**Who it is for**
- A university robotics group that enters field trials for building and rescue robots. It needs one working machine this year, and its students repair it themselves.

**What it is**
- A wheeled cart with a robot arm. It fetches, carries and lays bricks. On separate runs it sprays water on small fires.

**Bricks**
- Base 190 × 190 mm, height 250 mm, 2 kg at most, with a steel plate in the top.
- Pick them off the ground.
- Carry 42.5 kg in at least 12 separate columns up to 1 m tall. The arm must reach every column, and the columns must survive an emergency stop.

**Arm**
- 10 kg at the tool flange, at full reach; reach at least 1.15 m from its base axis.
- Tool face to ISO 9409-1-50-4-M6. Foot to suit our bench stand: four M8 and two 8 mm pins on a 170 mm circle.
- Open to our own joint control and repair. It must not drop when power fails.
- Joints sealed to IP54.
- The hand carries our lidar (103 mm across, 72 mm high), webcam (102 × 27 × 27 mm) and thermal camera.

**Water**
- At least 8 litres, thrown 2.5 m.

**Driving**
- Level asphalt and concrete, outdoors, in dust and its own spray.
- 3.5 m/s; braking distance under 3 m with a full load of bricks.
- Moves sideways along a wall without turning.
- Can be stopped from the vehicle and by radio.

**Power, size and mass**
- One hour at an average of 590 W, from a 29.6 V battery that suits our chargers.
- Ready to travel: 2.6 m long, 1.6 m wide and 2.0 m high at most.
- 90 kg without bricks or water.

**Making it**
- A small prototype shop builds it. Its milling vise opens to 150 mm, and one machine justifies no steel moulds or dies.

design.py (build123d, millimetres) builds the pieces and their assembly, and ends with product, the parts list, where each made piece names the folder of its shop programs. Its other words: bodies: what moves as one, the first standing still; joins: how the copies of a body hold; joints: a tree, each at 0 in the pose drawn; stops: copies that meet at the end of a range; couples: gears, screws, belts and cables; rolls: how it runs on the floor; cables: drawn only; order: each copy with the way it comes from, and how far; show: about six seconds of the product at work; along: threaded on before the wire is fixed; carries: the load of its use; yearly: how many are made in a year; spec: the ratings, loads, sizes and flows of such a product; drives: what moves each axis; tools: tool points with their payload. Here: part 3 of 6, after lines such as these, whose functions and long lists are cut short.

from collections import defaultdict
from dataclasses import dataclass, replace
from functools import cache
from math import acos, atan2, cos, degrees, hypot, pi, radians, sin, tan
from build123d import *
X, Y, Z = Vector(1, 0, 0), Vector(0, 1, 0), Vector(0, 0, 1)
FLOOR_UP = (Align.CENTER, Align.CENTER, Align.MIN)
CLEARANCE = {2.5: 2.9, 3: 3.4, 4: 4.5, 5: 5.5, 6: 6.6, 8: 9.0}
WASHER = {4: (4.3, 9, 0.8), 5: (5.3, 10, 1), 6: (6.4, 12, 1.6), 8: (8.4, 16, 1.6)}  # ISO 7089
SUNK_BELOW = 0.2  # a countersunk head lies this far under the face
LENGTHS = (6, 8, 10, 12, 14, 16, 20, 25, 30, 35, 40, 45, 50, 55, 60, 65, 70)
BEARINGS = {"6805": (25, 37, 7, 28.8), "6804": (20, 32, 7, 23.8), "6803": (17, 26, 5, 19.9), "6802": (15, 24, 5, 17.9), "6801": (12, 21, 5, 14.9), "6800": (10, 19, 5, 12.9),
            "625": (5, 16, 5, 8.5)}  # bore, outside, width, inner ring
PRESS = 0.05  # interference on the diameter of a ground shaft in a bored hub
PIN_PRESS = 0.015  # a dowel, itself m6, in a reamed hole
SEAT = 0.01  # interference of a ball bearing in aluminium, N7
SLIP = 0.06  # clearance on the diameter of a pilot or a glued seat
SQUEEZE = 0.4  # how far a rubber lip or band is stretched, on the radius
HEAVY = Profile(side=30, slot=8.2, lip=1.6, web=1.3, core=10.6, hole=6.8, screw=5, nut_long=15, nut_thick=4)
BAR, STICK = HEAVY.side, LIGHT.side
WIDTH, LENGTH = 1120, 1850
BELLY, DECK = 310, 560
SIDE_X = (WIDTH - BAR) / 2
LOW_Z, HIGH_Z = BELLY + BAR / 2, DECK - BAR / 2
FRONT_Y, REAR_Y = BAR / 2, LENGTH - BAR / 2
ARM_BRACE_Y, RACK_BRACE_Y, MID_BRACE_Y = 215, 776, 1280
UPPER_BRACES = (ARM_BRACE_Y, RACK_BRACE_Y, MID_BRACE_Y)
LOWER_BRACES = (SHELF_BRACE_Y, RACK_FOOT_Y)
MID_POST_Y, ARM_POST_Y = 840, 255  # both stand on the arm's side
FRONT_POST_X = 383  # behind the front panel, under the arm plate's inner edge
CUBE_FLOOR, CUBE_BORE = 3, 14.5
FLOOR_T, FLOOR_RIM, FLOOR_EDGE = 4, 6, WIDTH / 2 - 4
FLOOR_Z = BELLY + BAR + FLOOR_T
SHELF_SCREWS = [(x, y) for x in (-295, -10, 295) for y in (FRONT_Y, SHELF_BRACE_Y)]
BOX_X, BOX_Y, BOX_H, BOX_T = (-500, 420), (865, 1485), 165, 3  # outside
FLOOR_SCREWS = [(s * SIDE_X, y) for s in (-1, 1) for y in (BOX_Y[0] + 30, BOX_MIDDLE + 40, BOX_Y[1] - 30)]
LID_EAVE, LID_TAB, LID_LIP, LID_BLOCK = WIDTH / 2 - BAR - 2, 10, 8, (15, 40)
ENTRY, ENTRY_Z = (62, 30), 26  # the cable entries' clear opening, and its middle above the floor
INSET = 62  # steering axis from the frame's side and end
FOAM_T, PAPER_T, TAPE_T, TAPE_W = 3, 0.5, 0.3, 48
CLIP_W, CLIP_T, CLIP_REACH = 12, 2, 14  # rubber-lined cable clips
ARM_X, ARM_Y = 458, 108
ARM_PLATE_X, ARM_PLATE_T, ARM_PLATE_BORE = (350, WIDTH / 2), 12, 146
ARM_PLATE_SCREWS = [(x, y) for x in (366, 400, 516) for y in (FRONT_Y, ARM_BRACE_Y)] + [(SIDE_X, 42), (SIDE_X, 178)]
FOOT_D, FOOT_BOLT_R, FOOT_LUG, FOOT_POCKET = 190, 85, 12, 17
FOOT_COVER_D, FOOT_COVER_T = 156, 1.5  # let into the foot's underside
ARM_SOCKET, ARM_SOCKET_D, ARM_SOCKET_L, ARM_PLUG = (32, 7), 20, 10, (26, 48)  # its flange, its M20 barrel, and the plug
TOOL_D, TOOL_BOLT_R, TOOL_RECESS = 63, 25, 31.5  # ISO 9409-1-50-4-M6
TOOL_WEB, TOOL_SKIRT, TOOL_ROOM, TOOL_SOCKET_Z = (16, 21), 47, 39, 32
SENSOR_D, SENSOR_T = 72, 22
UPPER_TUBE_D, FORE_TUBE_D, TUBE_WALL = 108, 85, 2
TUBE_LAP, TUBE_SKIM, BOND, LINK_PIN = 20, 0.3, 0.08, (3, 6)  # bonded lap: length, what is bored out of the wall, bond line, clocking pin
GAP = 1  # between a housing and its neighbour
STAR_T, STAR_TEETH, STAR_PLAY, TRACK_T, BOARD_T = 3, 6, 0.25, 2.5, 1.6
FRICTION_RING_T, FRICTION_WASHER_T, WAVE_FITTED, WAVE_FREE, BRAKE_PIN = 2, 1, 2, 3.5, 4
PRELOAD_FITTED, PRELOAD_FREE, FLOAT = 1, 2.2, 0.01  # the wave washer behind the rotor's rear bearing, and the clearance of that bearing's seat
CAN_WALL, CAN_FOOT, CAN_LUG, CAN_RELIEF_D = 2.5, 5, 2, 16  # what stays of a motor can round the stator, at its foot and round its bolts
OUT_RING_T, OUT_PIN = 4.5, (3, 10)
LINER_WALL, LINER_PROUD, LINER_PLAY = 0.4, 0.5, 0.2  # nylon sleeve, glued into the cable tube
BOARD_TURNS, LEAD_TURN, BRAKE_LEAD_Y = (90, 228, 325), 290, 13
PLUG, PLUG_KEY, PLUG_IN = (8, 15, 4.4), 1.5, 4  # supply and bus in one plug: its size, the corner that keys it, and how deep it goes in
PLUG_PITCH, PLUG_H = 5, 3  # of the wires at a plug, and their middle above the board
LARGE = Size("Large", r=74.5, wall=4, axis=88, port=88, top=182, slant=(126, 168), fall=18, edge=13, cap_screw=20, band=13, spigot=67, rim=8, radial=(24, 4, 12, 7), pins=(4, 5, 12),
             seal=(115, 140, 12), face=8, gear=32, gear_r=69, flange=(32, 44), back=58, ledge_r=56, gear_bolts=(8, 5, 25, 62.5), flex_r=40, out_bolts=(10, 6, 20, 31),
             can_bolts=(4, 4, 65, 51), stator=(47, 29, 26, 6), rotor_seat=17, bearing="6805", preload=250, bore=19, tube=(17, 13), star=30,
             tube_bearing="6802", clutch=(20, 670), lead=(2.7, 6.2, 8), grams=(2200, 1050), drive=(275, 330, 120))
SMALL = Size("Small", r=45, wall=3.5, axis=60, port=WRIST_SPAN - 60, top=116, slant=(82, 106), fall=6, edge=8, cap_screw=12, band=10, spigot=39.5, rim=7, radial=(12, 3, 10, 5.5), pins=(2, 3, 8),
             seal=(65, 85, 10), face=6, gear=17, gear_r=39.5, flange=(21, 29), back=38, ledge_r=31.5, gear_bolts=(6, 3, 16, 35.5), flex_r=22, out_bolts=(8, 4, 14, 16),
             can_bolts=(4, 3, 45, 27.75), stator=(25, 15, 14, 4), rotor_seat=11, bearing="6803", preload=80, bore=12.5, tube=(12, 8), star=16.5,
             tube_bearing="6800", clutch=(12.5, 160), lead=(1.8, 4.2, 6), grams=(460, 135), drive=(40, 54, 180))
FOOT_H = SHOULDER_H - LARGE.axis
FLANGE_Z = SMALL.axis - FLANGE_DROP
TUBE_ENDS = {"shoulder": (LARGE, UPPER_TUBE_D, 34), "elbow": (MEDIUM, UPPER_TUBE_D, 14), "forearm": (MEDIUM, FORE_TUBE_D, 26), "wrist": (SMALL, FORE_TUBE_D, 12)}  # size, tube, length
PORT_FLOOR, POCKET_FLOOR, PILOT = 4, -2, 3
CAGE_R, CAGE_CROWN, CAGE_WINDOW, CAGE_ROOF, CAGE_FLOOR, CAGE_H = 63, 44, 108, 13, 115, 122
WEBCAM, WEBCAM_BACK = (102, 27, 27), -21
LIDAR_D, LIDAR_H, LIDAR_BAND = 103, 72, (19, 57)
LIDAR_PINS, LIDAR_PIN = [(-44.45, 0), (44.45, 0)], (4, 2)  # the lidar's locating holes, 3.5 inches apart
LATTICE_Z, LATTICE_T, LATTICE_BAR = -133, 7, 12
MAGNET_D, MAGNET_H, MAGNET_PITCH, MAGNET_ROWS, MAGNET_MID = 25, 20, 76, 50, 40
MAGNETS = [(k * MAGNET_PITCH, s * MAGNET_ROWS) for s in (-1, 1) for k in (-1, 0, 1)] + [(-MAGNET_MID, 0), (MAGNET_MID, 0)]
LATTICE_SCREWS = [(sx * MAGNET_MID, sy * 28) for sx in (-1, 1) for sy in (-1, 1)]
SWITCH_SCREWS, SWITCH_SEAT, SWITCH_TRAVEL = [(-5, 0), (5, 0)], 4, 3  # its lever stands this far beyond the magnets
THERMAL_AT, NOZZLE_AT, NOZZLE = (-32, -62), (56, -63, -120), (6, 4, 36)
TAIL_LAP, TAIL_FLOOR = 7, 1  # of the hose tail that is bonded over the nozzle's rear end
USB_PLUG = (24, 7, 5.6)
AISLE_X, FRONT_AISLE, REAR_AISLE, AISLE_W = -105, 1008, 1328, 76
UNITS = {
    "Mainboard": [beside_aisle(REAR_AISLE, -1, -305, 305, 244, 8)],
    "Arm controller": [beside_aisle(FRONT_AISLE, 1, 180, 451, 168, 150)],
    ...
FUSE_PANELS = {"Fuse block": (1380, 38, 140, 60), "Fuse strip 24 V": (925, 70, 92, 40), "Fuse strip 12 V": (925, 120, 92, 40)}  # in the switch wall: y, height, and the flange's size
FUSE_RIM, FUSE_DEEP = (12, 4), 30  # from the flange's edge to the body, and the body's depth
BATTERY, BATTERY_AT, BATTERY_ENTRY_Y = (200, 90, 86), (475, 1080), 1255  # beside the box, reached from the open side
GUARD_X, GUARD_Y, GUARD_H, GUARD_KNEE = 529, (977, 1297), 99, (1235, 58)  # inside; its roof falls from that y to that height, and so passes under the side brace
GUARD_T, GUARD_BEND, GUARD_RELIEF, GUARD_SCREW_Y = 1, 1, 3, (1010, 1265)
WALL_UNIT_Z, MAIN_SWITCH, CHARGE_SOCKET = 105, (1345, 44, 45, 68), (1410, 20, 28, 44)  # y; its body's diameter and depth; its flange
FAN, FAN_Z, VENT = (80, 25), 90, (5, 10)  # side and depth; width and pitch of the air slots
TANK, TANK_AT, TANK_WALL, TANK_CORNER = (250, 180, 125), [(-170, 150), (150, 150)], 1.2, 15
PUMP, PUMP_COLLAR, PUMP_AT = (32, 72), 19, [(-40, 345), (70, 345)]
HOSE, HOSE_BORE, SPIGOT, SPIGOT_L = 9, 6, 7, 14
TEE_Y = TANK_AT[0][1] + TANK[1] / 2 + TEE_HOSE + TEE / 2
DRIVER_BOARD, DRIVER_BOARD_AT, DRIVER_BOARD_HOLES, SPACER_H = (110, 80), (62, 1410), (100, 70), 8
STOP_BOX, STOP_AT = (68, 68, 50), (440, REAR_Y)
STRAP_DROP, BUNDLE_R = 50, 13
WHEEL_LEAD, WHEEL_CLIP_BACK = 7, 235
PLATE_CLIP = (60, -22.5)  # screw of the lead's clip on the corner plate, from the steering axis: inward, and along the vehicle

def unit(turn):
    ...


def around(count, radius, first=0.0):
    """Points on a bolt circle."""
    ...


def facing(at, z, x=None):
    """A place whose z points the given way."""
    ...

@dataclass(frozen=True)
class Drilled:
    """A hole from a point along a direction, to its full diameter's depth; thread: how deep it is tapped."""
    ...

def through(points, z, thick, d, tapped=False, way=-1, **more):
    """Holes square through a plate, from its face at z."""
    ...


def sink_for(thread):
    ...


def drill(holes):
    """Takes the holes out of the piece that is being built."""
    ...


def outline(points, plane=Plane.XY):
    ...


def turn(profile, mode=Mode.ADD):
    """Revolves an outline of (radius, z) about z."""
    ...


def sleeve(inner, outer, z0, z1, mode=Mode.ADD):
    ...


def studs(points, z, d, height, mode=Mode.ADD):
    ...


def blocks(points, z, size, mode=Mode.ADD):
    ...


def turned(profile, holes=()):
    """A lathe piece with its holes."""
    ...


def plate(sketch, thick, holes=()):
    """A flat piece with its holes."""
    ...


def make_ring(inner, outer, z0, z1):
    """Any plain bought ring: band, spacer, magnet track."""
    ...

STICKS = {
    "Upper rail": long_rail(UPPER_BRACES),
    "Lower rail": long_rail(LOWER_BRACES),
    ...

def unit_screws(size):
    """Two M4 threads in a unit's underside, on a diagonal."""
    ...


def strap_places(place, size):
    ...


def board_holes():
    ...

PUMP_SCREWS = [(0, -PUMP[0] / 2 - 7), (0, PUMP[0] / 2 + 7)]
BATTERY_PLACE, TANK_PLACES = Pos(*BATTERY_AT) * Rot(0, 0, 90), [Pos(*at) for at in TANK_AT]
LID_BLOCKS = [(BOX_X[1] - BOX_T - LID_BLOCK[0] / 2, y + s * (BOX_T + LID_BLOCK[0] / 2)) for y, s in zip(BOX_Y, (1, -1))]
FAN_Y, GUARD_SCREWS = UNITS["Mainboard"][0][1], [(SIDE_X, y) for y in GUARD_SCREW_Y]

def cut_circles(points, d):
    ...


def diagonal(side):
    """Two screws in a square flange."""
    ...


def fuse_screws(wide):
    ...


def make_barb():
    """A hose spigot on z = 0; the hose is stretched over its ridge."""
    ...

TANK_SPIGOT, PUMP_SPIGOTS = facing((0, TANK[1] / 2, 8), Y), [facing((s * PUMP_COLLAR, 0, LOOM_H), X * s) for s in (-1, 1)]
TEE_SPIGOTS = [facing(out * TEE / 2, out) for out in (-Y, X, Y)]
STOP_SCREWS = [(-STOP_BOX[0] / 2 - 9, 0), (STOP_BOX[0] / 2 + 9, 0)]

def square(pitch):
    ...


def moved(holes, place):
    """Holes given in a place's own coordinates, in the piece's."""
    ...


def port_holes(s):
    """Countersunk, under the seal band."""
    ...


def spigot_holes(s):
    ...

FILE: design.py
FOOT_PORT, FOOT_RECESS = Pos(0, 0, FOOT_H), (FOOT_COVER_D / 2 + 0.2, FOOT_COVER_T + 0.1)
FOOT = [(LARGE.spigot - 3, FOOT_H - LARGE.band), (LARGE.spigot - 3, FOOT_H - 22), (LARGE.spigot + 3, FOOT_H - 30), (ARM_PLATE_BORE / 2 + 0.5, FOOT_RECESS[1]), FOOT_RECESS, (FOOT_RECESS[0], 0, 0.3),
        (FOOT_D / 2, 0, 0.5), (FOOT_D / 2, 6), (FOOT_D / 2 - 6, FOOT_LUG + 2), (LARGE.r + 4, 46), (LARGE.r, FOOT_H - LARGE.band), (LARGE.neck, FOOT_H - LARGE.band),
        (LARGE.neck, FOOT_H, 0.4), (LARGE.spigot, FOOT_H, 0.5), (LARGE.spigot, FOOT_H - LARGE.band)]
FOOT_BOLTS, FOOT_PINS = around(4, FOOT_BOLT_R, 45), around(2, FOOT_BOLT_R)
FOOT_HOLES = (through(FOOT_BOLTS, FOOT_LUG, FOOT_LUG, CLEARANCE[8]) + [Drilled((x, y, 0), (0, 0, 1), 8.05, 10, blind=True) for x, y in FOOT_PINS]
              + moved(port_holes(LARGE), FOOT_PORT))


@cache
def make_foot():
    with BuildPart() as foot:
        turn(FOOT)
        with BuildSketch(Plane.XY.offset(FOOT_LUG)):
            with PolarLocations(FOOT_BOLT_R + 10, 4, 45):
                SlotCenterToCenter(20, FOOT_POCKET)
        extrude(amount=FOOT_H, mode=Mode.SUBTRACT)
        drill(FOOT_HOLES)
    return foot.part


ARM_SOCKET_SCREWS = square(ARM_SOCKET[0] - 8)


@cache
def make_foot_cover():
    """Set in sealant, and trapped by the arm plate."""
    with BuildSketch() as sketch:
        Circle(FOOT_COVER_D / 2)
        cut_circles([(0, 0)], ARM_SOCKET_D + 0.5)
        cut_circles(ARM_SOCKET_SCREWS, CLEARANCE[3])
    return plate(sketch.sketch, FOOT_COVER_T)


@cache
def make_arm_socket():
    """Its flange, with the gasket, hangs from z = 0."""
    side, thick = ARM_SOCKET
    with BuildPart() as socket:
        blocks([(0, 0)], -thick, (side, side, thick))
        fillet(socket.edges().filter_by(Axis.Z), 4)
        studs([(0, 0)], -thick - ARM_SOCKET_L, ARM_SOCKET_D, thick + ARM_SOCKET_L + 10)
        studs(ARM_SOCKET_SCREWS, -thick, 3, thick, Mode.SUBTRACT)
    return socket.part


@cache
def make_arm_plug():
    """Hangs from z = 0. Coupling ring, keyed insert and cable gland are one piece."""
    (d, long), bore = ARM_PLUG, ARM_SOCKET_D / 2
    return turned([(0, -ARM_SOCKET_L), (bore, -ARM_SOCKET_L), (bore, 0, 0.5), (d / 2, 0, 0.5), (d / 2, -16, 0.5), (bore + 1, -16), (bore + 1, 12 - long), (bore - 2, -long), (0, -long)])


def arm_plate_sketch():
    """The arm's axis is at the origin."""
    (x0, x1), y1 = ARM_PLATE_X, ARM_BRACE_Y + BAR / 2
    with BuildSketch() as sketch:
        with Locations(((x0 + x1) / 2 - ARM_X, y1 / 2 - ARM_Y)):
            RectangleRounded(x1 - x0, y1, 5)
        Circle(ARM_PLATE_BORE / 2, mode=Mode.SUBTRACT)
    return sketch.sketch


ARM_PLATE_HOLES = (through([(x - ARM_X, y - ARM_Y) for x, y in ARM_PLATE_SCREWS], ARM_PLATE_T, ARM_PLATE_T, CLEARANCE[5])
                   + through(FOOT_BOLTS, ARM_PLATE_T, ARM_PLATE_T, 8, tapped=True) + through(FOOT_PINS, ARM_PLATE_T, ARM_PLATE_T, 8 - PIN_PRESS, reamed=True))


@cache
def make_arm_plate():
    return plate(arm_plate_sketch(), ARM_PLATE_T, ARM_PLATE_HOLES)


def tube_socket(d):
    return d / 2 - TUBE_WALL + TUBE_SKIM


def tube_end_profile(name):
    """A spigot for the port, a cone to the tube's diameter, and a lap inside the tube."""
    s, tube, long = TUBE_ENDS[name]
    fit, lap, bore = s.spigot - SLIP / 2, tube_socket(tube) - BOND, s.spigot - s.rim
    inner = lap - 3
    cone = [(inner, long - 3), (bore, 5 + (long - 5) * (s.r - bore - 5) / (s.r - tube / 2))] if inner < bore else [(inner, 7), (bore, 0)]
    return [(bore, 0.5 - s.band), (fit, 0.5 - s.band, 0.6), (fit, 0), (s.r, 0), (s.r, 5), (tube / 2, long), (lap, long), (lap, long + TUBE_LAP, 0.8), (inner, long + TUBE_LAP), *cone]


def tube_end_holes(name):
    """The pin's hole is made in one jig with the screws' holes, and clocks them to the tube."""
    s, tube, long = TUBE_ENDS[name]
    return spigot_holes(s) + [Drilled((tube_socket(tube) - BOND, 0, long + TUBE_LAP / 2), (-1, 0, 0), LINK_PIN[0] - PIN_PRESS, 3.5, reamed=True)]


@cache
def make_tube_end(name):
    return turned(tube_end_profile(name), tube_end_holes(name))


def link_tube_holes(d, long):
    """Reamed in line, so that the joints at both ends stand parallel."""
    return [Drilled((d / 2, 0, z), (-1, 0, 0), LINK_PIN[0], TUBE_WALL + 0.5, reamed=True) for z in (TUBE_LAP / 2, long - TUBE_LAP / 2)]


@cache
def make_link_tube(d, long):
    """Both ends are faced and bored for the laps."""
    with BuildPart() as tube:
        sleeve(d / 2 - TUBE_WALL, d / 2, 0, long)
        for z in (0, long - TUBE_LAP - 1):
            sleeve(0, tube_socket(d), z, z + TUBE_LAP + 1, Mode.SUBTRACT)
        drill(link_tube_holes(d, long))
    return tube.part


@cache
def make_cable_strap():
    """Round the forearm and the bundle under it, which lies toward +x."""
    with BuildSketch() as inside:
        with BuildLine():
            tube, bundle = FORE_TUBE_D / 2, BUNDLE_R
            touch = unit(degrees(acos((tube - bundle) / STRAP_DROP)))
            a, b = touch * tube, X * STRAP_DROP + touch * bundle
            ThreePointArc(a, X * -tube, (a.X, -a.Y))
            Line((a.X, -a.Y), (b.X, -b.Y))
            ThreePointArc((b.X, -b.Y), X * (STRAP_DROP + bundle), b)
            Line(b, a)
        make_face()
    with BuildPart() as strap:
        extrude(offset(inside.sketch, 2, mode=Mode.PRIVATE), 20, dir=Z)
        extrude(inside.sketch, 20, dir=Z, mode=Mode.SUBTRACT)
    return strap.part


# ================================================================ arm: inside a joint


def output_flange_profile(s):
    """The cable tube stands on a ledge in its bore; the pocket's floor thickens toward the rim."""
    fit, bore, pilot, pocket = s.spigot - SLIP / 2, s.tube[0] / 2, s.tube[0] / 2 + 4 - SLIP / 2, s.spigot - s.rim
    return [(pocket, -s.band, 0.4), (fit, -s.band, 0.6), (fit, 0, 0.4), (s.hub, 0), (s.hub, s.face, 0.8), (pilot, s.face), (pilot, s.face + PILOT, 0.5), (bore, s.face + PILOT, 0.4),
            (bore, 0), (s.tube[1] / 2, 0), (s.tube[1] / 2, POCKET_FLOOR, 0.6), (s.hub - 5, POCKET_FLOOR), (pocket, POCKET_FLOOR - 1.5)]


def out_bolts(s):
    return around(s.out_bolts[0], s.out_bolts[3])


def out_pin(s):
    """Clocks the flange on the gear."""
    return around(s.out_bolts[0], s.out_bolts[3], 180 / s.out_bolts[0])[0]


def output_flange_holes(s):
    thick = s.face - POCKET_FLOOR
    return through(out_bolts(s), s.face, thick, CLEARANCE[s.out_bolts[1]]) + through([out_pin(s)], s.face, thick, OUT_PIN[0] - PIN_PRESS, reamed=True) + spigot_holes(s)


@cache
def make_output_flange(s):
    return turned(output_flange_profile(s), output_flange_holes(s))


@cache
def make_shaft_seal(s):
    """DIN 3760 form A, pressed in up to the housing's step, open side out against water; its lip is drawn free, and is stretched over the output flange's hub."""
    wide, outer = s.seal[2], s.seal[1] / 2 + 0.1
    z0, z1, lip = GAP, GAP + wide, GAP + wide / 4
    return turned([(outer, z0), (outer, z1), (s.hub + 1, z1), (s.hub + 1.5, lip + wide / 4), (s.hub - SQUEEZE, lip), (s.hub + 1, lip - 1.5), (s.hub + 3, lip - 1.5), (s.hub + 3, z1 - 2),
                   (outer - 2, z1 - 2), (outer - 2, z0)])


def cable_tube_profile(s):
    """Its far end has a shoulder for the bearing that steadies it."""
    outside, inside = s.tube
    seat, r, end = (outside - SLIP) / 2, outside / 2 - 0.25, s.steady[0] / 2 - 0.005
    return [(inside / 2, 0), (seat, 0, 0.3), (seat, s.face + PILOT), (r, s.face + PILOT + 1), (r, s.steady_z), (end, s.steady_z), (end, s.tube_top, 0.3), (inside / 2, s.tube_top)]


@cache
def make_cable_tube(s):
    """Keeps the cable off the rotor, and brings the output's angle up to the board."""
    return turned(cable_tube_profile(s))


@cache
def make_cable_liner(s):
    """Stands out at both ends, so that the twisting wires rub on no metal edge."""
    r = (s.tube[1] - LINER_PLAY) / 2
    return make_ring(r - LINER_WALL, r, POCKET_FLOOR - LINER_PROUD, s.tube_top + LINER_PROUD)


def can_bolts(s):
    return around(s.can_bolts[0], s.can_bolts[3], 45)


@cache
def make_gear_case(s):
    """Circular spline and the outer ring of the crossed-roller bearing."""
    bore, race, r = s.flex_r + 0.1, (s.face + s.ring_top) / 2 + 1, s.gear_r - SLIP / 2
    count, thread, _, radius = s.gear_bolts
    with BuildPart() as case:
        turn([(bore, s.face + 2), (s.ledge_r - 0.5, s.face + 2, 0.5), (s.ledge_r - 0.5, s.flange[0]), (r, s.flange[0]), (r, s.flange[1], 0.6), (s.can_r, s.flange[1]),
              (s.can_r, s.back), (bore, s.back, 0.3), (bore, race + 3), (bore + 3, race), (bore, race - 3)])
        studs(around(count, radius, 180 / count), s.flange[0], CLEARANCE[thread], s.flange[1] - s.flange[0], Mode.SUBTRACT)
        studs(can_bolts(s), s.back - 10, s.can_bolts[1], 10, Mode.SUBTRACT)
    return case.part


@cache
def make_flexspline(s):
    """The flexible cup, on the inner ring of the crossed-roller bearing."""
    bore, race, r = s.tube[0] / 2 + 4, (s.face + s.ring_top) / 2 + 1, s.flex_r
    with BuildPart() as cup:
        turn([(bore, s.face, 0.4), (r, s.face), (r, race - 3), (r + 3, race), (r, race + 3), (r, s.back - 2), (r - 1, s.back - 2), (r - 1, s.ring_top), (bore, s.ring_top)])
        studs(out_bolts(s), s.face, s.out_bolts[1], s.ring_top - s.face - 1, Mode.SUBTRACT)
        studs([out_pin(s)], s.face, OUT_PIN[0] + 0.02, OUT_PIN[1] / 2 + 1, Mode.SUBTRACT)
    return cup.part


@cache
def make_wave_generator(s):
    (z0, z1), bore, r = s.wave, s.end_r, s.flex_r - 1.1
    return turned([(bore, z0), (bore + 3, z0), (bore + 3, z0 + 2), (r - 5, z0 + 2), (r - 5, z0), (r, z0), (r, z1), (bore, z1, 0.3)])


def race_lip(s):
    """Radius of the lip behind a bearing, which touches its outer ring only."""
    return BEARINGS[s.bearing][1] / 2 - 1.5

def motor_can_profile(s):
    seat, pilot, stator = (BEARINGS[s.bearing][1] - SEAT) / 2, s.flex_r + 0.1 - SLIP / 2, s.stator[0] + 0.02
    return [(race_lip(s), s.back - 1.5), (pilot, s.back - 1.5, 0.4), (pilot, s.back), (s.can_r, s.back, 0.3), (s.can_r, s.can_top, 0.3), (stator, s.can_top, 0.3), (stator, s.stack[0]),
            (stator - 1.5, s.stack[0]), (stator - 1.5, s.front_race + s.race), (seat, s.front_race + s.race, 0.4), (seat, s.front_race), (race_lip(s), s.front_race)]


def motor_can_holes(s):
    return through(can_bolts(s), s.can_top, s.can_top - s.back, CLEARANCE[s.can_bolts[1]])


def can_relief(s):
    """The middle radius of the reliefs between the bolts, and half the angle of each."""
    r, bolt, off = s.stator[0] + CAN_WALL + CAN_RELIEF_D / 2, s.can_bolts[3], (CAN_RELIEF_D + CLEARANCE[s.can_bolts[1]]) / 2 + CAN_LUG
    return r, int(45 - degrees(acos((r**2 + bolt**2 - off**2) / (2 * r * bolt))))


@cache
def make_motor_can(s):
    r, half = can_relief(s)
    with BuildPart() as can:
        turn(motor_can_profile(s))
        with BuildSketch(Plane.XY.offset(s.back + CAN_FOOT)):
            for middle in range(0, 360, 90):
                SlotArc(Edge.make_three_point_arc(*[unit(middle + k * half) * r for k in (-1, 0, 1)]), CAN_RELIEF_D)
        extrude(amount=s.can_top, dir=Z, mode=Mode.SUBTRACT)
        drill(motor_can_holes(s))
    return can.part


def bearing_plate_profile(s):
    """The rear bearing slides in it against a wave washer, which takes up the lengths of can and shaft, and holds the rotor on the front bearing's shoulder against the wave generator's thrust."""
    seat, pilot, lip = (BEARINGS[s.bearing][1] + FLOAT) / 2, s.stator[0] + 0.02 - SLIP / 2, s.rear_race + s.race + PRELOAD_FITTED
    return [(seat, s.rear_race, 0.4), (pilot, s.rear_race, 0.4), (pilot, s.can_top), (s.can_r, s.can_top, 0.3), (s.can_r, s.plate_top, 0.3), (race_lip(s), s.plate_top), (race_lip(s), lip), (seat, lip)]


def make_preload_washer(s):
    """Bears on the outer ring. Drawn as a plain ring of its fitted height."""
    r = BEARINGS[s.bearing][1] / 2
    return make_ring(r - 2.6, r - 0.2, 0, PRELOAD_FITTED)


def board_posts(s):
    return [tuple(unit(turn) * s.post_r)[:2] for turn in BOARD_TURNS]


def brake_screws(s):
    return [(-s.star - 4.5, y) for y in (-8, 8)]


def lead_way(s):
    return tuple(unit(LEAD_TURN) * (s.stator[0] - s.lead[2] / 2 - 1.5))[:2]


def make_lead_bush(s):
    return make_ring(s.lead[1] / 2, s.lead[2] / 2 + 0.02, s.rear_race, s.plate_top)


def bearing_plate_holes(s):
    thick = s.plate_top - s.rear_race
    return (through(can_bolts(s), s.plate_top, thick, CLEARANCE[s.can_bolts[1]]) + through(board_posts(s), s.plate_top, thick, 3, tapped=True)
            + through(brake_screws(s), s.plate_top, thick, 2.5, tapped=True) + through([lead_way(s)], s.plate_top, thick, s.lead[2]))


@cache
def make_bearing_plate(s):
    return turned(bearing_plate_profile(s), bearing_plate_holes(s))


def rotor_shaft_profile(s):
    """Wave generator and brake are pressed on its ends, each up to a shoulder; the journals are k5."""
    bore, end, journal, shoulder = s.bore / 2, s.end_r + PRESS / 2, s.journal / 2 + 0.004, BEARINGS[s.bearing][3] / 2 - 0.3
    seat, inner = s.rotor_seat - 0.02, s.front_race + s.race
    return [(bore, s.wave[0]), (end, s.wave[0], 0.4), (end, s.wave[1]), (journal, s.wave[1], 0.25), (journal, inner), (shoulder, inner), (shoulder, s.stack[0] - 2), (seat + 1.5, s.stack[0] - 2),
            (seat + 1.5, s.stack[0]), (seat, s.stack[0]), (seat, s.stack[1], 0.4), (shoulder, s.stack[1]), (shoulder, s.rear_race), (journal, s.rear_race), (journal, s.friction_z, 0.25),
            (end, s.friction_z), (end, s.collar_z + 1, 0.3), (bore, s.collar_z + 1)]


@cache
def make_rotor_shaft(s):
    return turned(rotor_shaft_profile(s))


@cache
def make_stator(s):
    """Laminated stack with twelve coils."""
    (outer, inner, _, turns), (z0, z1) = s.stator, s.stack
    with BuildPart() as stator:
        sleeve(inner, outer, z0, z1)
        with BuildSketch(Plane.XY.offset(z0 - turns)):
            with PolarLocations((outer + inner - 1.5) / 2, 12):
                RectangleRounded(outer - inner - 3.5, 0.48 * inner, 1.5)
        extrude(amount=z1 - z0 + 2 * turns)
    return stator.part


# The star wheel is loose on the brake hub, squeezed between two bronze faces by a wave spring. At a friction of 0.2 it slips at 4.5, 2 and 0.7 N m:
# a third above the drive's peak, and under the gear's momentary limit. The pin then bears 160 N at most, and the faces take up the arm's energy.


@cache
def make_star_wheel(s):
    with BuildSketch() as sketch:
        Circle(s.star - 3.5)
        with PolarLocations(s.star - 3, STAR_TEETH, 30):
            RectangleRounded(5.6, 4, 1)
        cut_circles([(0, 0)], 2 * s.barrel + STAR_PLAY)
    return plate(sketch.sketch, STAR_T)


def friction_ring_holes(s):
    return through([(0, 0)], 0, FRICTION_RING_T, 2 * s.end_r, way=1, reamed=True)


@cache
def make_friction_ring(s):
    with BuildSketch() as sketch:
        Circle(s.clutch[0])
    return plate(sketch.sketch, FRICTION_RING_T, friction_ring_holes(s))


@cache
def make_friction_washer(s):
    return make_ring(s.barrel + STAR_PLAY / 2, s.clutch[0], 0, FRICTION_WASHER_T)


def make_wave_spring(s):
    """Drawn as a plain ring of its fitted height."""
    return make_ring(s.barrel + 0.3, s.clutch[0] - 0.3, 0, WAVE_FITTED)


def brake_hub_profile(s):
    """It stops on the friction ring, which sets the spring's height. It centres the rotor's encoder ring, and the cable tube's bearing floats in it."""
    seat, pilot, floor = s.steady[1] / 2 + 0.005, s.track_r - SLIP / 4, s.steady_z - 0.5
    return [(s.end_r, s.star_z, 0.3), (s.barrel, s.star_z, 0.3), (s.barrel, s.collar_z), (s.clutch[0], s.collar_z), (s.clutch[0], s.track_z), (pilot, s.track_z), (pilot, s.hub_top, 0.3),
            (seat, s.hub_top, 0.3), (seat, floor), (s.end_r, floor)]


@cache
def make_brake_hub(s):
    return turned(brake_hub_profile(s))


def make_rotor_ring(s):
    return make_ring(s.track_r, s.track_r + 3, s.track_z, s.hub_top)


def set_screw_z(s):
    return s.tube_top - 2


@cache
def make_output_ring(s):
    """A magnetic ring on its own hub. It holds the bearing against the cable tube's shoulder, and comes off with its set screw, which is only snug and thread-locked."""
    bore, nose, r = s.steady[0] / 2 + 0.005, s.steady[3] / 2 - 0.2, s.steady[0] / 2 + 4
    return turned([(bore, s.hub_top), (nose, s.hub_top), (nose, s.hub_top + 0.5), (r, s.hub_top + 0.5), (r, s.tube_top), (bore, s.tube_top)],
                  [Drilled((-r, 0, set_screw_z(s)), (1, 0, 0), 2.5, 4.5)])


@cache
def make_brake():
    """x = 0 is the star wheel's tip circle. Without current a spring pushes the pin between the teeth; it is drawn pulled back and in one piece with its coil."""
    with BuildPart() as brake:
        blocks([(-7.5, 0)], 0, (11, 10, 12))
        blocks([(-4.5, 0)], 0, (5, 21, 2.5))
        with Locations(facing((-2, 0, SMALL.star_z - SMALL.plate_top + STAR_T / 2), X)):
            Cylinder(BRAKE_PIN / 2, 1.5, align=FLOOR_UP)
        studs([(-4.5, -8), (-4.5, 8)], 0, CLEARANCE[2.5], 2.5, Mode.SUBTRACT)
    return brake.part


def sockets(s):
    """x of the backs of a board's two plugs: one looks at the cable tube, the other at the port."""
    return (-s.tube[0] / 2 - 8, s.tube[0] / 2 + 13)


@cache
def make_plug(less=0.0):
    """Its back is at x = 0. The contacts, 3.5 across at most, are threaded through a joint bare and then clicked into it: 48 V is a socket and 0 V a pin, and each fits only its own way."""
    long, y, z = PLUG[0], (PLUG[1] - less) / 2, PLUG[2] / 2
    with BuildPart() as plug:
        extrude(outline([(-y, -z), (y, -z), (y, z, PLUG_KEY), (-y, z)], Plane.YZ), long, dir=-X)
    return plug.part


def motor_socket(s):
    return (lead_way(s)[0] - 12, lead_way(s)[1])


def brake_socket(s):
    return (-s.star - 3, BRAKE_LEAD_Y)


@cache
def make_joint_board(s):
    """Round servo drive on three posts, with both encoder heads underneath. The leads of motor and brake come up through notches to keyed sockets on top."""
    top, far, way_in = s.board_z + BOARD_T, s.can_r, make_plug(PRESS)
    with BuildPart() as board:
        sleeve(s.tube[0] / 2 + 0.5, s.can_r - 0.5, s.board_z, top)
        blocks([(lead_way(s)[0], lead_way(s)[1] + 4 - far / 2)], s.board_z, (12, far, BOARD_T), Mode.SUBTRACT)
        blocks([(brake_socket(s)[0] - 3 - far / 2, BRAKE_LEAD_Y)], s.board_z, (far, 5, BOARD_T), Mode.SUBTRACT)
        studs(board_posts(s), s.plate_top, 5.5, s.board_z - s.plate_top)
        for y, track in ((s.tube[0] / 2 + 2, s.tube_top), (-s.track_r - 1.5, s.hub_top)):
            blocks([(0, y)], track + 0.8, (4, 2.5, s.board_z - track - 0.8))
        blocks([(x - PLUG[0] + PLUG_IN - 2.5, 0) for x in sockets(s)], top, (5, PLUG[1] + 2, 2 * PLUG_H))
        add([Pos(x, 0, s.plug_z) * way_in for x in sockets(s)], mode=Mode.SUBTRACT)
        blocks([(motor_socket(s)[0] - 2.5, motor_socket(s)[1])], top, (5, 9, 2 * PLUG_H))
        blocks([(brake_socket(s)[0] + 2, BRAKE_LEAD_Y)], top, (4, 4, 2 * PLUG_H))
        with Locations(*[Rot(0, 0, turn) * Pos(s.can_r - 6, 0, s.board_z - 1) for turn in (350, 10, 30, 50, 115, 135)]):  # power transistors
            Box(6, 5, 1, align=FLOOR_UP)
        studs([tuple(unit(turn) * (s.can_r - 6))[:2] for turn in (45, 65, 110, 128)], top, 6.3, 7)  # capacitors
        blocks([(0, (s.tube[0] / 2 + s.post_r) / 2 - 1)], top, (7, 7, 1.4))
        studs(board_posts(s), s.plate_top, 3.2, top - s.plate_top, Mode.SUBTRACT)
    return board.part


# ================================================================ arm: tool end; z is 0 at its port

SENSOR_BOLTS, FLANGE_BOLTS, TOOL_BOLTS, TOOL_PIN = around(4, TOOL_BOLT_R), around(4, TOOL_BOLT_R, 22.5), around(4, TOOL_BOLT_R, 45), (0, TOOL_BOLT_R)
FLANGE_TOP = -TOOL_WEB[1] - SENSOR_T
TOOL_HOUSING = [(TOOL_ROOM, -TOOL_SKIRT, 0.5), (SMALL.r, -TOOL_SKIRT, 2), (SMALL.r, -SMALL.band), (SMALL.neck, -SMALL.band), (SMALL.neck, 0, 0.3), (SMALL.spigot, 0, 0.5),
                (SMALL.spigot, -SMALL.band), (SMALL.spigot - 3, -SMALL.band), (SMALL.spigot - 3, -TOOL_WEB[0]), (8, -TOOL_WEB[0], 0.5), (8, -TOOL_WEB[1], 0.5), (TOOL_ROOM, -TOOL_WEB[1])]
TOOL_HOUSING_HOLES = (port_holes(SMALL) + through(SENSOR_BOLTS, -TOOL_WEB[0], TOOL_WEB[1] - TOOL_WEB[0], CLEARANCE[4])
                      + [Drilled((SMALL.r, 0, -TOOL_SOCKET_Z), (-1, 0, 0), 8, SMALL.r - TOOL_ROOM + 0.5, thread=SMALL.r - TOOL_ROOM + 0.5)])
TOOL_FLANGE = [(5, FLANGE_Z + 6), (TOOL_RECESS / 2, FLANGE_Z + 6), (TOOL_RECESS / 2, FLANGE_Z, 0.5), (TOOL_D / 2, FLANGE_Z, 0.5), (TOOL_D / 2, FLANGE_Z + 6.5), (TOOL_ROOM - 0.5, FLANGE_Z + 6.5, 1),
               (TOOL_ROOM - 0.5, FLANGE_TOP, 0.5), (5, FLANGE_TOP)]
TOOL_FLANGE_HOLES = (through(TOOL_BOLTS, FLANGE_Z, FLANGE_TOP - FLANGE_Z, 6, tapped=True, way=1) + through([TOOL_PIN], FLANGE_Z, FLANGE_TOP - FLANGE_Z, 6 - PIN_PRESS, way=1, reamed=True)
                     + through(FLANGE_BOLTS, FLANGE_Z, FLANGE_TOP - FLANGE_Z, CLEARANCE[4], way=1, sink=sink_for(4)))


@cache
def make_tool_housing():
    return turned(TOOL_HOUSING, TOOL_HOUSING_HOLES)


@cache
def make_tool_flange():
    return turned(TOOL_FLANGE, TOOL_FLANGE_HOLES)


@cache
def make_force_sensor():
    top, r = -TOOL_WEB[1], SENSOR_D / 2
    with BuildPart() as sensor:
        turn([(0, FLANGE_TOP), (r, FLANGE_TOP, 1), (r, FLANGE_TOP + 5), (r - 2, FLANGE_TOP + 5), (r - 2, FLANGE_TOP + 7), (r, FLANGE_TOP + 7), (r, top, 1), (8 - SLIP / 2, top),
              (8 - SLIP / 2, top + 3, 0.5), (0, top + 3)])
        studs(SENSOR_BOLTS, top - 9, 4, 9, Mode.SUBTRACT)
        studs(FLANGE_BOLTS, FLANGE_TOP, 4, 9, Mode.SUBTRACT)
    return sensor.part


@cache
def make_tool_socket():
    return turned([(0, -6), (4, -6), (4, 0), (5.5, 0), (5.5, 2), (4.5, 2), (4.5, 7, 0.5), (3, 7), (3, 3), (0, 3)])


# ================================================================ wrist head

THERMAL_SOCKET = (THERMAL_AT[0] + 16, THERMAL_AT[1] - BOARD_T - 1.5, 10)
WEBCAM_Z = -CAGE_ROOF - WEBCAM[2] / 2
CAGE_SUNK = 8


@cache
def make_cage():
    with BuildPart() as cage:
        turn([(0, PILOT), (TOOL_RECESS / 2 - 0.1, PILOT, 0.6), (TOOL_RECESS / 2 - 0.1, 0), (CAGE_CROWN, 0), (CAGE_R, -20), (CAGE_R, -CAGE_H, 6), (0, -CAGE_H)])
        with BuildSketch(Plane.XZ) as window:
            with Locations((0, -(CAGE_ROOF + CAGE_FLOOR) / 2)):
                Rectangle(CAGE_WINDOW, CAGE_FLOOR - CAGE_ROOF)
            fillet(window.vertices().group_by(Axis.Y)[-1], WEBCAM[2] / 2)
        extrude(amount=CAGE_R, both=True, mode=Mode.SUBTRACT)
        blocks([(0, WEBCAM_BACK + 3)], -CAGE_ROOF - WEBCAM[2] + 4, (20, 6, WEBCAM[2] - 4))
        drill([Drilled((0, WEBCAM_BACK + 6, WEBCAM_Z), (0, -1, 0), CLEARANCE[4], 6), Drilled((*TOOL_PIN, 0), (0, 0, -1), 6.2, 7)])
        studs(TOOL_BOLTS, -CAGE_H, CLEARANCE[6], CAGE_H, Mode.SUBTRACT)
        studs(TOOL_BOLTS, -CAGE_H, 12.6, CAGE_H - CAGE_ROOF + CAGE_SUNK, Mode.SUBTRACT)
        studs(LIDAR_PINS, -CAGE_FLOOR, LIDAR_PIN[0] - 0.4, LIDAR_PIN[1])
        blocks([(s * (CAGE_R - 5), 0) for s in (-1, 1)], 3 - CAGE_FLOOR, (2.5, CAGE_R, 8), Mode.SUBTRACT)  # slots for cable ties
        studs([(0, 0)], -CAGE_H, 6.8, CAGE_H - CAGE_FLOOR, Mode.SUBTRACT)
        studs(LATTICE_SCREWS, -CAGE_H, 5, CAGE_H - CAGE_FLOOR, Mode.SUBTRACT)
    return cage.part


@cache
def make_webcam(thread):
    """Its back is at y = 0 and it looks toward -y."""
    wide, deep, high = WEBCAM
    with BuildPart() as camera:
        with BuildSketch(Plane.XZ):
            SlotOverall(wide, high)
        extrude(amount=deep)
        fillet(camera.faces().sort_by(Axis.Y)[0].edges(), 2)
        with Locations(facing((0, -deep, 0), Y)):
            Cylinder(9, 1, mode=Mode.SUBTRACT)  # bezel and lens
            Cylinder(6, 3, mode=Mode.SUBTRACT)
        with Locations(*[facing((x, -deep, 0), Y) for x in (-40, 16, 25, 40)]):  # microphones, infrared eye and lamp
            Cylinder(1.8, 1.2, mode=Mode.SUBTRACT)
        drill([Drilled((0, 0, 0), (0, -1, 0), thread, 8)])
    return camera.part


@cache
def make_lidar():
    r, (z0, z1) = LIDAR_D / 2, LIDAR_BAND
    return turned([(0, 8), (3.175, 8), (3.175, 0), (r, 0, 1), (r, z0), (r - 3, z0), (r - 3, z1), (r, z1), (r, LIDAR_H, 2), (0, LIDAR_H)],
                  through(LIDAR_PINS, 0, 5.5, LIDAR_PIN[0], way=1))


@cache
def make_lattice():
    """The magnet plate stands on z = 0."""
    side = MAGNET_PITCH - 12
    bars = [((-MAGNET_PITCH, s * MAGNET_ROWS), (MAGNET_PITCH, s * MAGNET_ROWS)) for s in (-1, 1)] + [((s * side, -MAGNET_ROWS), (s * side, MAGNET_ROWS)) for s in (-1, 1)]
    bars += [((x, y), (0, 0)) for x, y in LATTICE_SCREWS] + [((s * MAGNET_MID, -MAGNET_ROWS), (s * MAGNET_MID, MAGNET_ROWS)) for s in (-1, 1)]
    bars += [((s * MAGNET_MID, 0), (s * side, 0)) for s in (-1, 1)]
    with BuildPart() as lattice:
        with BuildSketch():
            for (x0, y0), (x1, y1) in bars:
                with Locations(((x0 + x1) / 2, (y0 + y1) / 2)):
                    Rectangle(hypot(x1 - x0, y1 - y0), LATTICE_BAR, rotation=degrees(atan2(y1 - y0, x1 - x0)))
            with Locations(*MAGNETS):
                Circle(MAGNET_D / 2 + 1.5)
            with Locations(*LATTICE_SCREWS):
                Circle(7)
            Circle(11)
        extrude(amount=LATTICE_T)
        studs(LATTICE_SCREWS, LATTICE_T, 12, -CAGE_H - LATTICE_Z - LATTICE_T)
        blocks([(THERMAL_AT[0], THERMAL_AT[1] + 5)], 0, (26, 10, 10))
        x, y, z = NOZZLE_AT
        blocks([(x, y - 3)], 0, (11, 28, LATTICE_T))
        blocks([(x, y - TAIL_LAP - 5)], 0, (11, 10, z - LATTICE_Z + 5.5))
        drill([Drilled((x, y - TAIL_LAP - 10, z - LATTICE_Z), (0, 1, 0), NOZZLE[0] + 0.3, 10)])
        studs(MAGNETS + LATTICE_SCREWS, 0, CLEARANCE[4], 20, Mode.SUBTRACT)
        studs(SWITCH_SCREWS, 0, CLEARANCE[2.5], LATTICE_T, Mode.SUBTRACT)
        studs(SWITCH_SCREWS, SWITCH_SEAT, 5.2, LATTICE_T, Mode.SUBTRACT)
    return lattice.part


@cache
def make_magnet():
    """Hangs from z = 0."""
    r, h = MAGNET_D / 2, -MAGNET_H
    return turned([(0, -8), (2, -8), (2, 0), (r, 0, 0.5), (r, h, 0.3), (r - 2, h), (r - 2, h + 1), (5.5, h + 1), (5.5, h), (0, h)])


@cache
def make_contact_switch():
    """A brick presses its lever up to the magnets' faces; lever and case are one piece."""
    tip = -MAGNET_H - SWITCH_TRAVEL
    with BuildPart() as switch:
        blocks([(0, 0)], -11, (20, 6.4, 11))
        extrude(outline([(-9, -10.9), (14, tip), (14, tip + 0.5), (-8, -10.9)], Plane.XZ), 2, both=True)
        studs(SWITCH_SCREWS, -7, 2.5, 7, Mode.SUBTRACT)
    return switch.part


@cache
def make_thermal_camera():
    """Its back is at y = 0 and it looks toward -y."""
    with BuildPart() as camera:
        blocks([(0, -BOARD_T / 2)], 0, (32, BOARD_T, 21))
        blocks([(-8, -BOARD_T - 3.5)], 5, (12, 7, 12))
        drill([Drilled((-8, -BOARD_T - 7, 11), (0, 1, 0), 3, 1)])  # lens
        blocks([(5, -BOARD_T - 0.5)], 6, (8, 1, 8))
        blocks([(13.5, -BOARD_T - 1.5)], 6, (5, 3, 8))
        blocks([(14, -BOARD_T - 1.5)], 7.5, (4, 1.8 - PRESS, 5), Mode.SUBTRACT)
    return camera.part


@cache
def make_usb_plug():
    """Its tongue points toward -x from the origin."""
    with BuildPart() as plug:
        Box(*USB_PLUG, align=(Align.MIN, Align.CENTER, Align.CENTER))
        fillet(plug.edges().filter_by(Axis.X), 1.5)
        Box(3.8, 1.8, 5, align=(Align.MAX, Align.CENTER, Align.CENTER))
    return plug.part


@cache
def make_hose_tail():
    """The nozzle's rear end stands on z = 0."""
    barb, socket = make_barb(), NOZZLE[0] / 2 + SLIP
    with BuildPart() as tail:
        turn([(NOZZLE[1] / 2, -TAIL_FLOOR), (HOSE / 2, -TAIL_FLOOR), (HOSE / 2, TAIL_LAP), (socket, TAIL_LAP, 0.3), (socket, 0), (NOZZLE[1] / 2, 0)])
        add(facing(Z * -TAIL_FLOOR, -Z) * barb)
    return tail.part


# ================================================================ where each copy goes, in the order of assembly
# Every screw that goes into metal is set with medium threadlocker.

places, bodies, joins, order = defaultdict(list), defaultdict(list), [], []
joints, drives, couples, stops, cables, standard = [], [], [], [], [], {}
STANDARDS = {"Cap": "ISO4762", "Button": "ISO7380", "Countersunk": "ISO10642", "Set": "ISO4026"}


def spot(place, *point):
    return (place * Pos(*point)).position


def way(place, direction):
    return spot(place, *direction) - place.position


def copy(piece, place, body="frame"):
    places[piece].append(place)
    bodies[body].append(name := f"{piece}-{len(places[piece])}")
    return name


def put(steps, names, source=None, travel=0, **more):
    steps.append({"put": names, **({"from": source, "travel": travel} if source is not None else {}), **more})


def fit(steps, piece, place, source=None, travel=0, body="frame", **more):
    put(steps, [name := copy(piece, place, body)], source, travel, **more)
    return name


def put_group(steps, name, group, source=None, travel=0, **more):
    steps.append({"group": name, "steps": group})
    put(steps, ["@" + name], source, travel, **more)


def screws(steps, kind, d, length, points, out, body="frame", clear=4):
    """Screws of one size, all driven from the same side."""
    piece = f"Tapping screw {d}x{length}" if kind == "Tapping" else f"{kind} screw M{d}x{length}"
    standard[piece] = {"bought": f"TAPPING {d}x{length}" if kind == "Tapping" else f"{STANDARDS[kind]} M{d}x{length}"}
    sunk = out * SUNK_BELOW * (kind == "Countersunk")
    put(steps, [copy(piece, facing(Vector(p) - sunk, out), body) for p in points], out, length + clear)


def screws_on(steps, kind, d, length, place, points, z, side, body="frame"):
    """The same, at points of a place's own plane z."""
    screws(steps, kind, d, length, [spot(place, x, y, z) for x, y in points], way(place, Z * side), body)


def on_washers(steps, kind, d, length, points, out, body="frame"):
    put(steps, [copy(f"Washer M{d}", facing(point, out), body) for point in points], out, length)
    screws(steps, kind, d, length, [Vector(point) + out * WASHER[d][2] for point in points], out, body)


def hammer_nuts(steps, p, points, out, along, body="frame"):
    """Dropped into the slot and turned a quarter."""
    for point in points:
        fit(steps, f"Hammer nut M{p.screw}", facing(point, out, along), out, 10, body, turn={"at": point, "axis": out, "angle": 90})


def into_nuts(steps, p, points, out, grip, body="frame", kind="Button", clear=4):
    length = next(n for n in LENGTHS if n >= grip + p.lip + p.nut_thick)
    screws(steps, kind, p.screw, length, [Vector(point) + out * grip for point in points], out, body, clear)


def fit_clip(piece, place, along):
    hammer_nuts(order, HEAVY, [place.position], Z, along)
    fit(order, piece, place, Z, 10)
    into_nuts(order, HEAVY, [place.position], Z, CLIP_T)


def bearing(steps, number, place, source, travel, inner_body, outer_body):
    rings = [copy(f"Bearing {number} inner", place, inner_body), copy(f"Bearing {number} outer", place, outer_body)]
    put(steps, rings, source, travel)
    return rings


def hinge(name, on, moves, at, axis, span=None, **more):
    joints.append({"name": name, "type": "hinge", "on": on, "moves": moves, "at": at, "axis": axis, **({"range": span} if span else {}), **more})


def drive(joint, by, rated, peak, speed, brake=False):
    drives.append({"joint": joint, "by": by, "rated": rated, "peak": peak, "speed": speed, "brake": brake})


# ---------------------------------------------------------------- frame


def slide_in(steps, piece, place, source, travel):
    """A member's two end screws slide into its neighbours' slots; a key then reaches them through those."""
    group, length = [], STICKS[piece].length
    name = fit(group, piece, place)
    screws_on(group, "Button", 8, 20, place, [(0, 0)], -HEAVY.lip, -1)
    screws_on(group, "Button", 8, 20, place, [(0, 0)], length + HEAVY.lip, 1)
    put_group(steps, name.lower(), group, source, travel)


def fit_frame():
    def across(y, z):
        return facing((BAR - WIDTH / 2, y, z), X, Y)

    fit(order, "Lower rail", facing((-SIDE_X, BAR, LOW_Z), Y, X))
    for y in reversed(LOWER_BRACES):
        slide_in(order, "Cross member", across(y, LOW_Z), -Y, y + BAR)
    fit(order, "Lower rail", facing((SIDE_X, BAR, LOW_Z), Y, X), -Y, LENGTH)
    for y in (MID_POST_Y, ARM_POST_Y):
        slide_in(order, "Frame post", Pos(SIDE_X, y, BELLY + BAR), -Y, y + BAR)
    fit(order, "Upper rail", facing((SIDE_X, BAR, HIGH_Z), Y, X), -Y, LENGTH)
    for y in reversed(UPPER_BRACES):
        slide_in(order, "Cross member", across(y, HIGH_Z), -Y, y + BAR)
    fit(order, "Upper rail", facing((-SIDE_X, BAR, HIGH_Z), Y, X), -Y, LENGTH)
    front, beyond = [], WIDTH / 2 - FRONT_POST_X
    fit(front, "Front member", across(FRONT_Y, LOW_Z))
    slide_in(front, "Frame post", Pos(FRONT_POST_X, FRONT_Y, BELLY + BAR), X, beyond)
    fit(front, "Front member", across(FRONT_Y, HIGH_Z), -X, beyond)
    for y, sy in ((FRONT_Y, 1), (REAR_Y, -1)):
        corners = [(Vector(-sx * SIDE_X, y, z), sx, sz) for sx in (1, -1) for z, sz in ((LOW_Z, 1), (HIGH_Z, -1))]
        put(order, [copy("Cube connector", facing(c, Z * sz, X * sx if sx * sy * sz > 0 else Y * sy)) for c, sx, sz in corners], Y * -sy, 40)
        screws(order, "Button", 8, 20, [c + Y * sy * (BAR / 2 - CUBE_FLOOR) for c, _, _ in corners], Y * -sy)
        if y == FRONT_Y:
            put_group(order, "front of the frame", front, -Y, 40)
        else:
            put(order, [copy("Cross member", across(y, z)) for z in (LOW_Z, HIGH_Z)], Y, 40)
        put(order, [copy("Frame post", Pos(s * SIDE_X, y, BELLY + BAR)) for s in (-1, 1)], Y * -sy, 40)
        for s in (1, -1):
            screws(order, "Button", 8, 20, [c + X * s * (BAR / 2 - CUBE_FLOOR) for c, sx, _ in corners if sx == s], X * -s)
            screws(order, "Button", 8, 20, [c + Z * s * (BAR / 2 - CUBE_FLOOR) for c, _, sz in corners if sz == s], Z * -s)


ON_FLOOR, UNDER_FLOOR = Pos(0, 0, FLOOR_Z), Pos(0, 0, FLOOR_Z - FLOOR_T)


def strap_down(steps, piece, place, size, board):
    load = fit(steps, piece, ON_FLOOR * place, Z, 20)
    for at in strap_places(place, size):
        strap = fit(steps, piece + " strap", ON_FLOOR * at, in_place="tied")
        joins.extend([[strap, load, "tie"], [strap, board, "tie"]])
    return load


def screw_down(name, group, points, along, out):
    """A loaded board slides into the frame and is screwed to the lower members."""
    seats = [spot(UNDER_FLOOR, x, y, 0) for x, y in points]
    hammer_nuts(order, HEAVY, seats, Z, along)
    put_group(order, name, group, path=[Z * 8, out])
    for seat in seats:
        into_nuts(order, HEAVY, [seat], Z, FLOOR_T)


def clip_hose(steps, hose, spigot, side=1, body="frame"):
    """The clip slides on open, and is pinched in its place."""
    joins.append([fit(steps, "Hose clip", facing(spigot.position, way(spigot, Z), Z), way(spigot, Z * side), SPIGOT_L, body), hose, "crimp"])


def push_hose(steps, spigot, owner, body="frame", piece="Hose end"):
    hose = fit(steps, piece, spigot, way(spigot, Z), SPIGOT_L, body)
    joins.append([hose, owner, "press"])
    clip_hose(steps, hose, spigot, body=body)
    return hose


TEE_PLACE = ON_FLOOR * Pos(TANK_AT[0][0], TEE_Y, TANK_SPIGOT.position.Z)
TANK_OUTLETS, TEE_ENDS = [ON_FLOOR * place * TANK_SPIGOT for place in TANK_PLACES], [TEE_PLACE * at for at in TEE_SPIGOTS]
PUMP_ENDS = [ON_FLOOR * Pos(*pump) * at for pump in PUMP_AT for at in PUMP_SPIGOTS]


def fit_shelf():
    group = []
    shelf = fit(group, "Tank shelf", UNDER_FLOOR)
    for x, y in PUMP_AT:
        pump = fit(group, "Pump", at := ON_FLOOR * Pos(x, y), Z, 20)
        screws_on(group, "Button", 4, 10, UNDER_FLOOR * Pos(x, y), PUMP_SCREWS, 0, -1)
        for spigot in PUMP_SPIGOTS:
            push_hose(group, at * spigot, pump)
    first, second = (strap_down(group, "Tank", place, TANK, shelf) for place in TANK_PLACES)
    push_hose(group, TANK_OUTLETS[1], second)
    short = push_hose(group, TANK_OUTLETS[0], first, piece="Short hose")
    clip_hose(group, short, TEE_ENDS[0], -1)
    tee = fit(group, "Hose tee", TEE_PLACE, Y, SPIGOT_L + 2)
    joins.append([short, tee, "press"])
    for spigot in TEE_ENDS[1:]:
        push_hose(group, spigot, tee)
    screw_down("tank shelf", group, SHELF_SCREWS, X, Y * LENGTH)


def on_wall(x, y, z, out):
    return facing((x, y, FLOOR_Z + z), out, X if out.Y else Y)


def build_walls():
    """The box's four walls, with what they carry. Returns the steps and the walls."""
    steps, switch_side, fan_side = [], [], []
    switch_wall = fit(switch_side, "Switch wall", on_wall(BOX_X[1] - BOX_T, 0, 0, X))
    for piece, size in (("Main switch", MAIN_SWITCH), ("Charging socket", CHARGE_SOCKET)):
        fit(switch_side, piece, at := on_wall(BOX_X[1], size[0], WALL_UNIT_Z, X), X, size[2] + 5)
        screws_on(switch_side, "Button", 4, 10, at, diagonal(size[3]), -BOX_T, -1)
    for piece, (y, z, wide, _) in FUSE_PANELS.items():
        fit(switch_side, piece, at := on_wall(BOX_X[1], y, z, X), X, FUSE_DEEP + 5)
        screws_on(switch_side, "Button", 4, 10, at, fuse_screws(wide), -BOX_T, -1)
    joins.append([fit(switch_side, "Cable entry", on_wall(BOX_X[1], BATTERY_ENTRY_Y, ENTRY_Z, X), X, 10), switch_wall, "press"])
    fan_wall = fit(fan_side, "Fan wall", on_wall(BOX_X[0], 0, 0, X))
    fit(fan_side, "Fan", at := on_wall(BOX_X[0] + BOX_T, FAN_Y, FAN_Z, X), X, 10)
    screws_on(fan_side, "Button", 4, 10, at, diagonal(FAN[0]), -BOX_T, -1)
    ends = [fit(steps, "End wall", on_wall(0, BOX_Y[0] + BOX_T, 0, -Y))]
    put_group(steps, "switch wall", switch_side, Y, 10)
    put_group(steps, "fan wall", fan_side, Y, 10)
    ends.append(fit(steps, "End wall", on_wall(0, BOX_Y[1], 0, -Y), Y, 10))
    for end, y, out, (x, block_y) in zip(ends, BOX_Y, (-Y, Y), LID_BLOCKS):
        joins.append([fit(steps, "Cable entry", on_wall(AISLE_X, y, ENTRY_Z, out), out, 10), end, "press"])
        block = fit(steps, "Lid block", ON_FLOOR * Pos(x, block_y, BOX_H - LID_BLOCK[1]), Z, LID_BLOCK[1] + 5)
        joins.extend([a, b, "glue"] for a, b in ((end, switch_wall), (end, fan_wall), (block, end), (block, switch_wall)))
    return steps, [*ends, switch_wall, fan_wall]


def fit_box():
    """The box is glued up, loaded and wired on the bench, and slid in from the arm's side. Guard and battery come out that way under the side brace."""
    group, (walls, names) = [], build_walls()
    floor = fit(group, "Floor", UNDER_FLOOR)
    for name, spots in UNITS.items():
        for (x, y, size), turn in zip(spots, (0, 180)):  # the second of a pair faces the other aisle
            fit(group, name, ON_FLOOR * Pos(x, y) * Rot(0, 0, turn), Z, 20)
            screws_on(group, "Button", 4, 10, UNDER_FLOOR * Pos(x, y), unit_screws(size), 0, -1)
    board = ON_FLOOR * Pos(*DRIVER_BOARD_AT)
    put(group, [copy("Board spacer", board * Pos(x, y)) for x, y in board_holes()], Z, 10)
    fit(group, "Magnet and pump board", board * Pos(0, 0, SPACER_H), Z, 20)
    screws_on(group, "Cap", 3, 20, board, board_holes(), SPACER_H + BOARD_T, 1)
    put(group, [copy("Nut M3", board * Pos(x, y, -FLOOR_T - 2.4)) for x, y in board_holes()], -Z, 10)
    put_group(group, "box walls", walls, Z, BOX_H + 10)
    joins.extend([wall, floor, "glue"] for wall in names)
    strap_down(group, "Battery", BATTERY_PLACE, BATTERY, floor)
    fit(group, "Box lid", ON_FLOOR * Pos(0, 0, BOX_H), path=[X * (LID_TAB + 2), Z * 20])
    seats = [spot(ON_FLOOR, x, y, BOX_H + FOAM_T) for x, y in LID_BLOCKS]
    put(group, [copy("Washer M4", Pos(seat)) for seat in seats], Z, 10)
    screws(group, "Tapping", 2.9, 13, [seat + Z * WASHER[4][2] for seat in seats], Z)
    seats = [spot(UNDER_FLOOR, x, y, 0) for x, y in GUARD_SCREWS]
    hammer_nuts(order, HEAVY, seats, Z, Y)
    screw_down("electrics box", group, FLOOR_SCREWS, Y, X * (WIDTH + 20))
    fit(order, "Battery guard", on_wall(GUARD_X, 0, 0, X), path=[Z * 4, X * 150])
    into_nuts(order, HEAVY, seats, Z, FLOOR_T + GUARD_T)
    seats = [(STOP_AT[0] + x, STOP_AT[1], DECK) for x, _ in STOP_SCREWS]
    hammer_nuts(order, HEAVY, seats, Z, X)
    fit(order, "Stop button", Pos(*STOP_AT, DECK), Z, 20)
    into_nuts(order, HEAVY, seats, Z, 4)


# ---------------------------------------------------------------- wheel corners

CORNERS = {"front right": (-1, -1, 0), "front left": (1, -1, 90), "rear left": (1, 1, 180), "rear right": (-1, 1, 270)}  # side, end, turn of the plate


def corner_axis(name):
    sx, sy, _ = CORNERS[name]
    return Pos(sx * (WIDTH / 2 - INSET), LENGTH / 2 + sy * (LENGTH / 2 - INSET))


def leg_place(name):
    return corner_axis(name) * Rot(0, 0, 0 if CORNERS[name][0] < 0 else 180)


def wheel_clip(name):
    sx, sy, _ = CORNERS[name]
    return facing((sx * SIDE_X, corner_axis(name).position.Y - sy * WHEEL_CLIP_BACK, BELLY + BAR), Z, X * -sx)

def plate_clip(name):
    (sx, sy, _), (inward, along) = CORNERS[name], PLATE_CLIP
    return corner_axis(name) * facing((-sx * inward, -sy * along, BELLY), Z, Y * -sy)
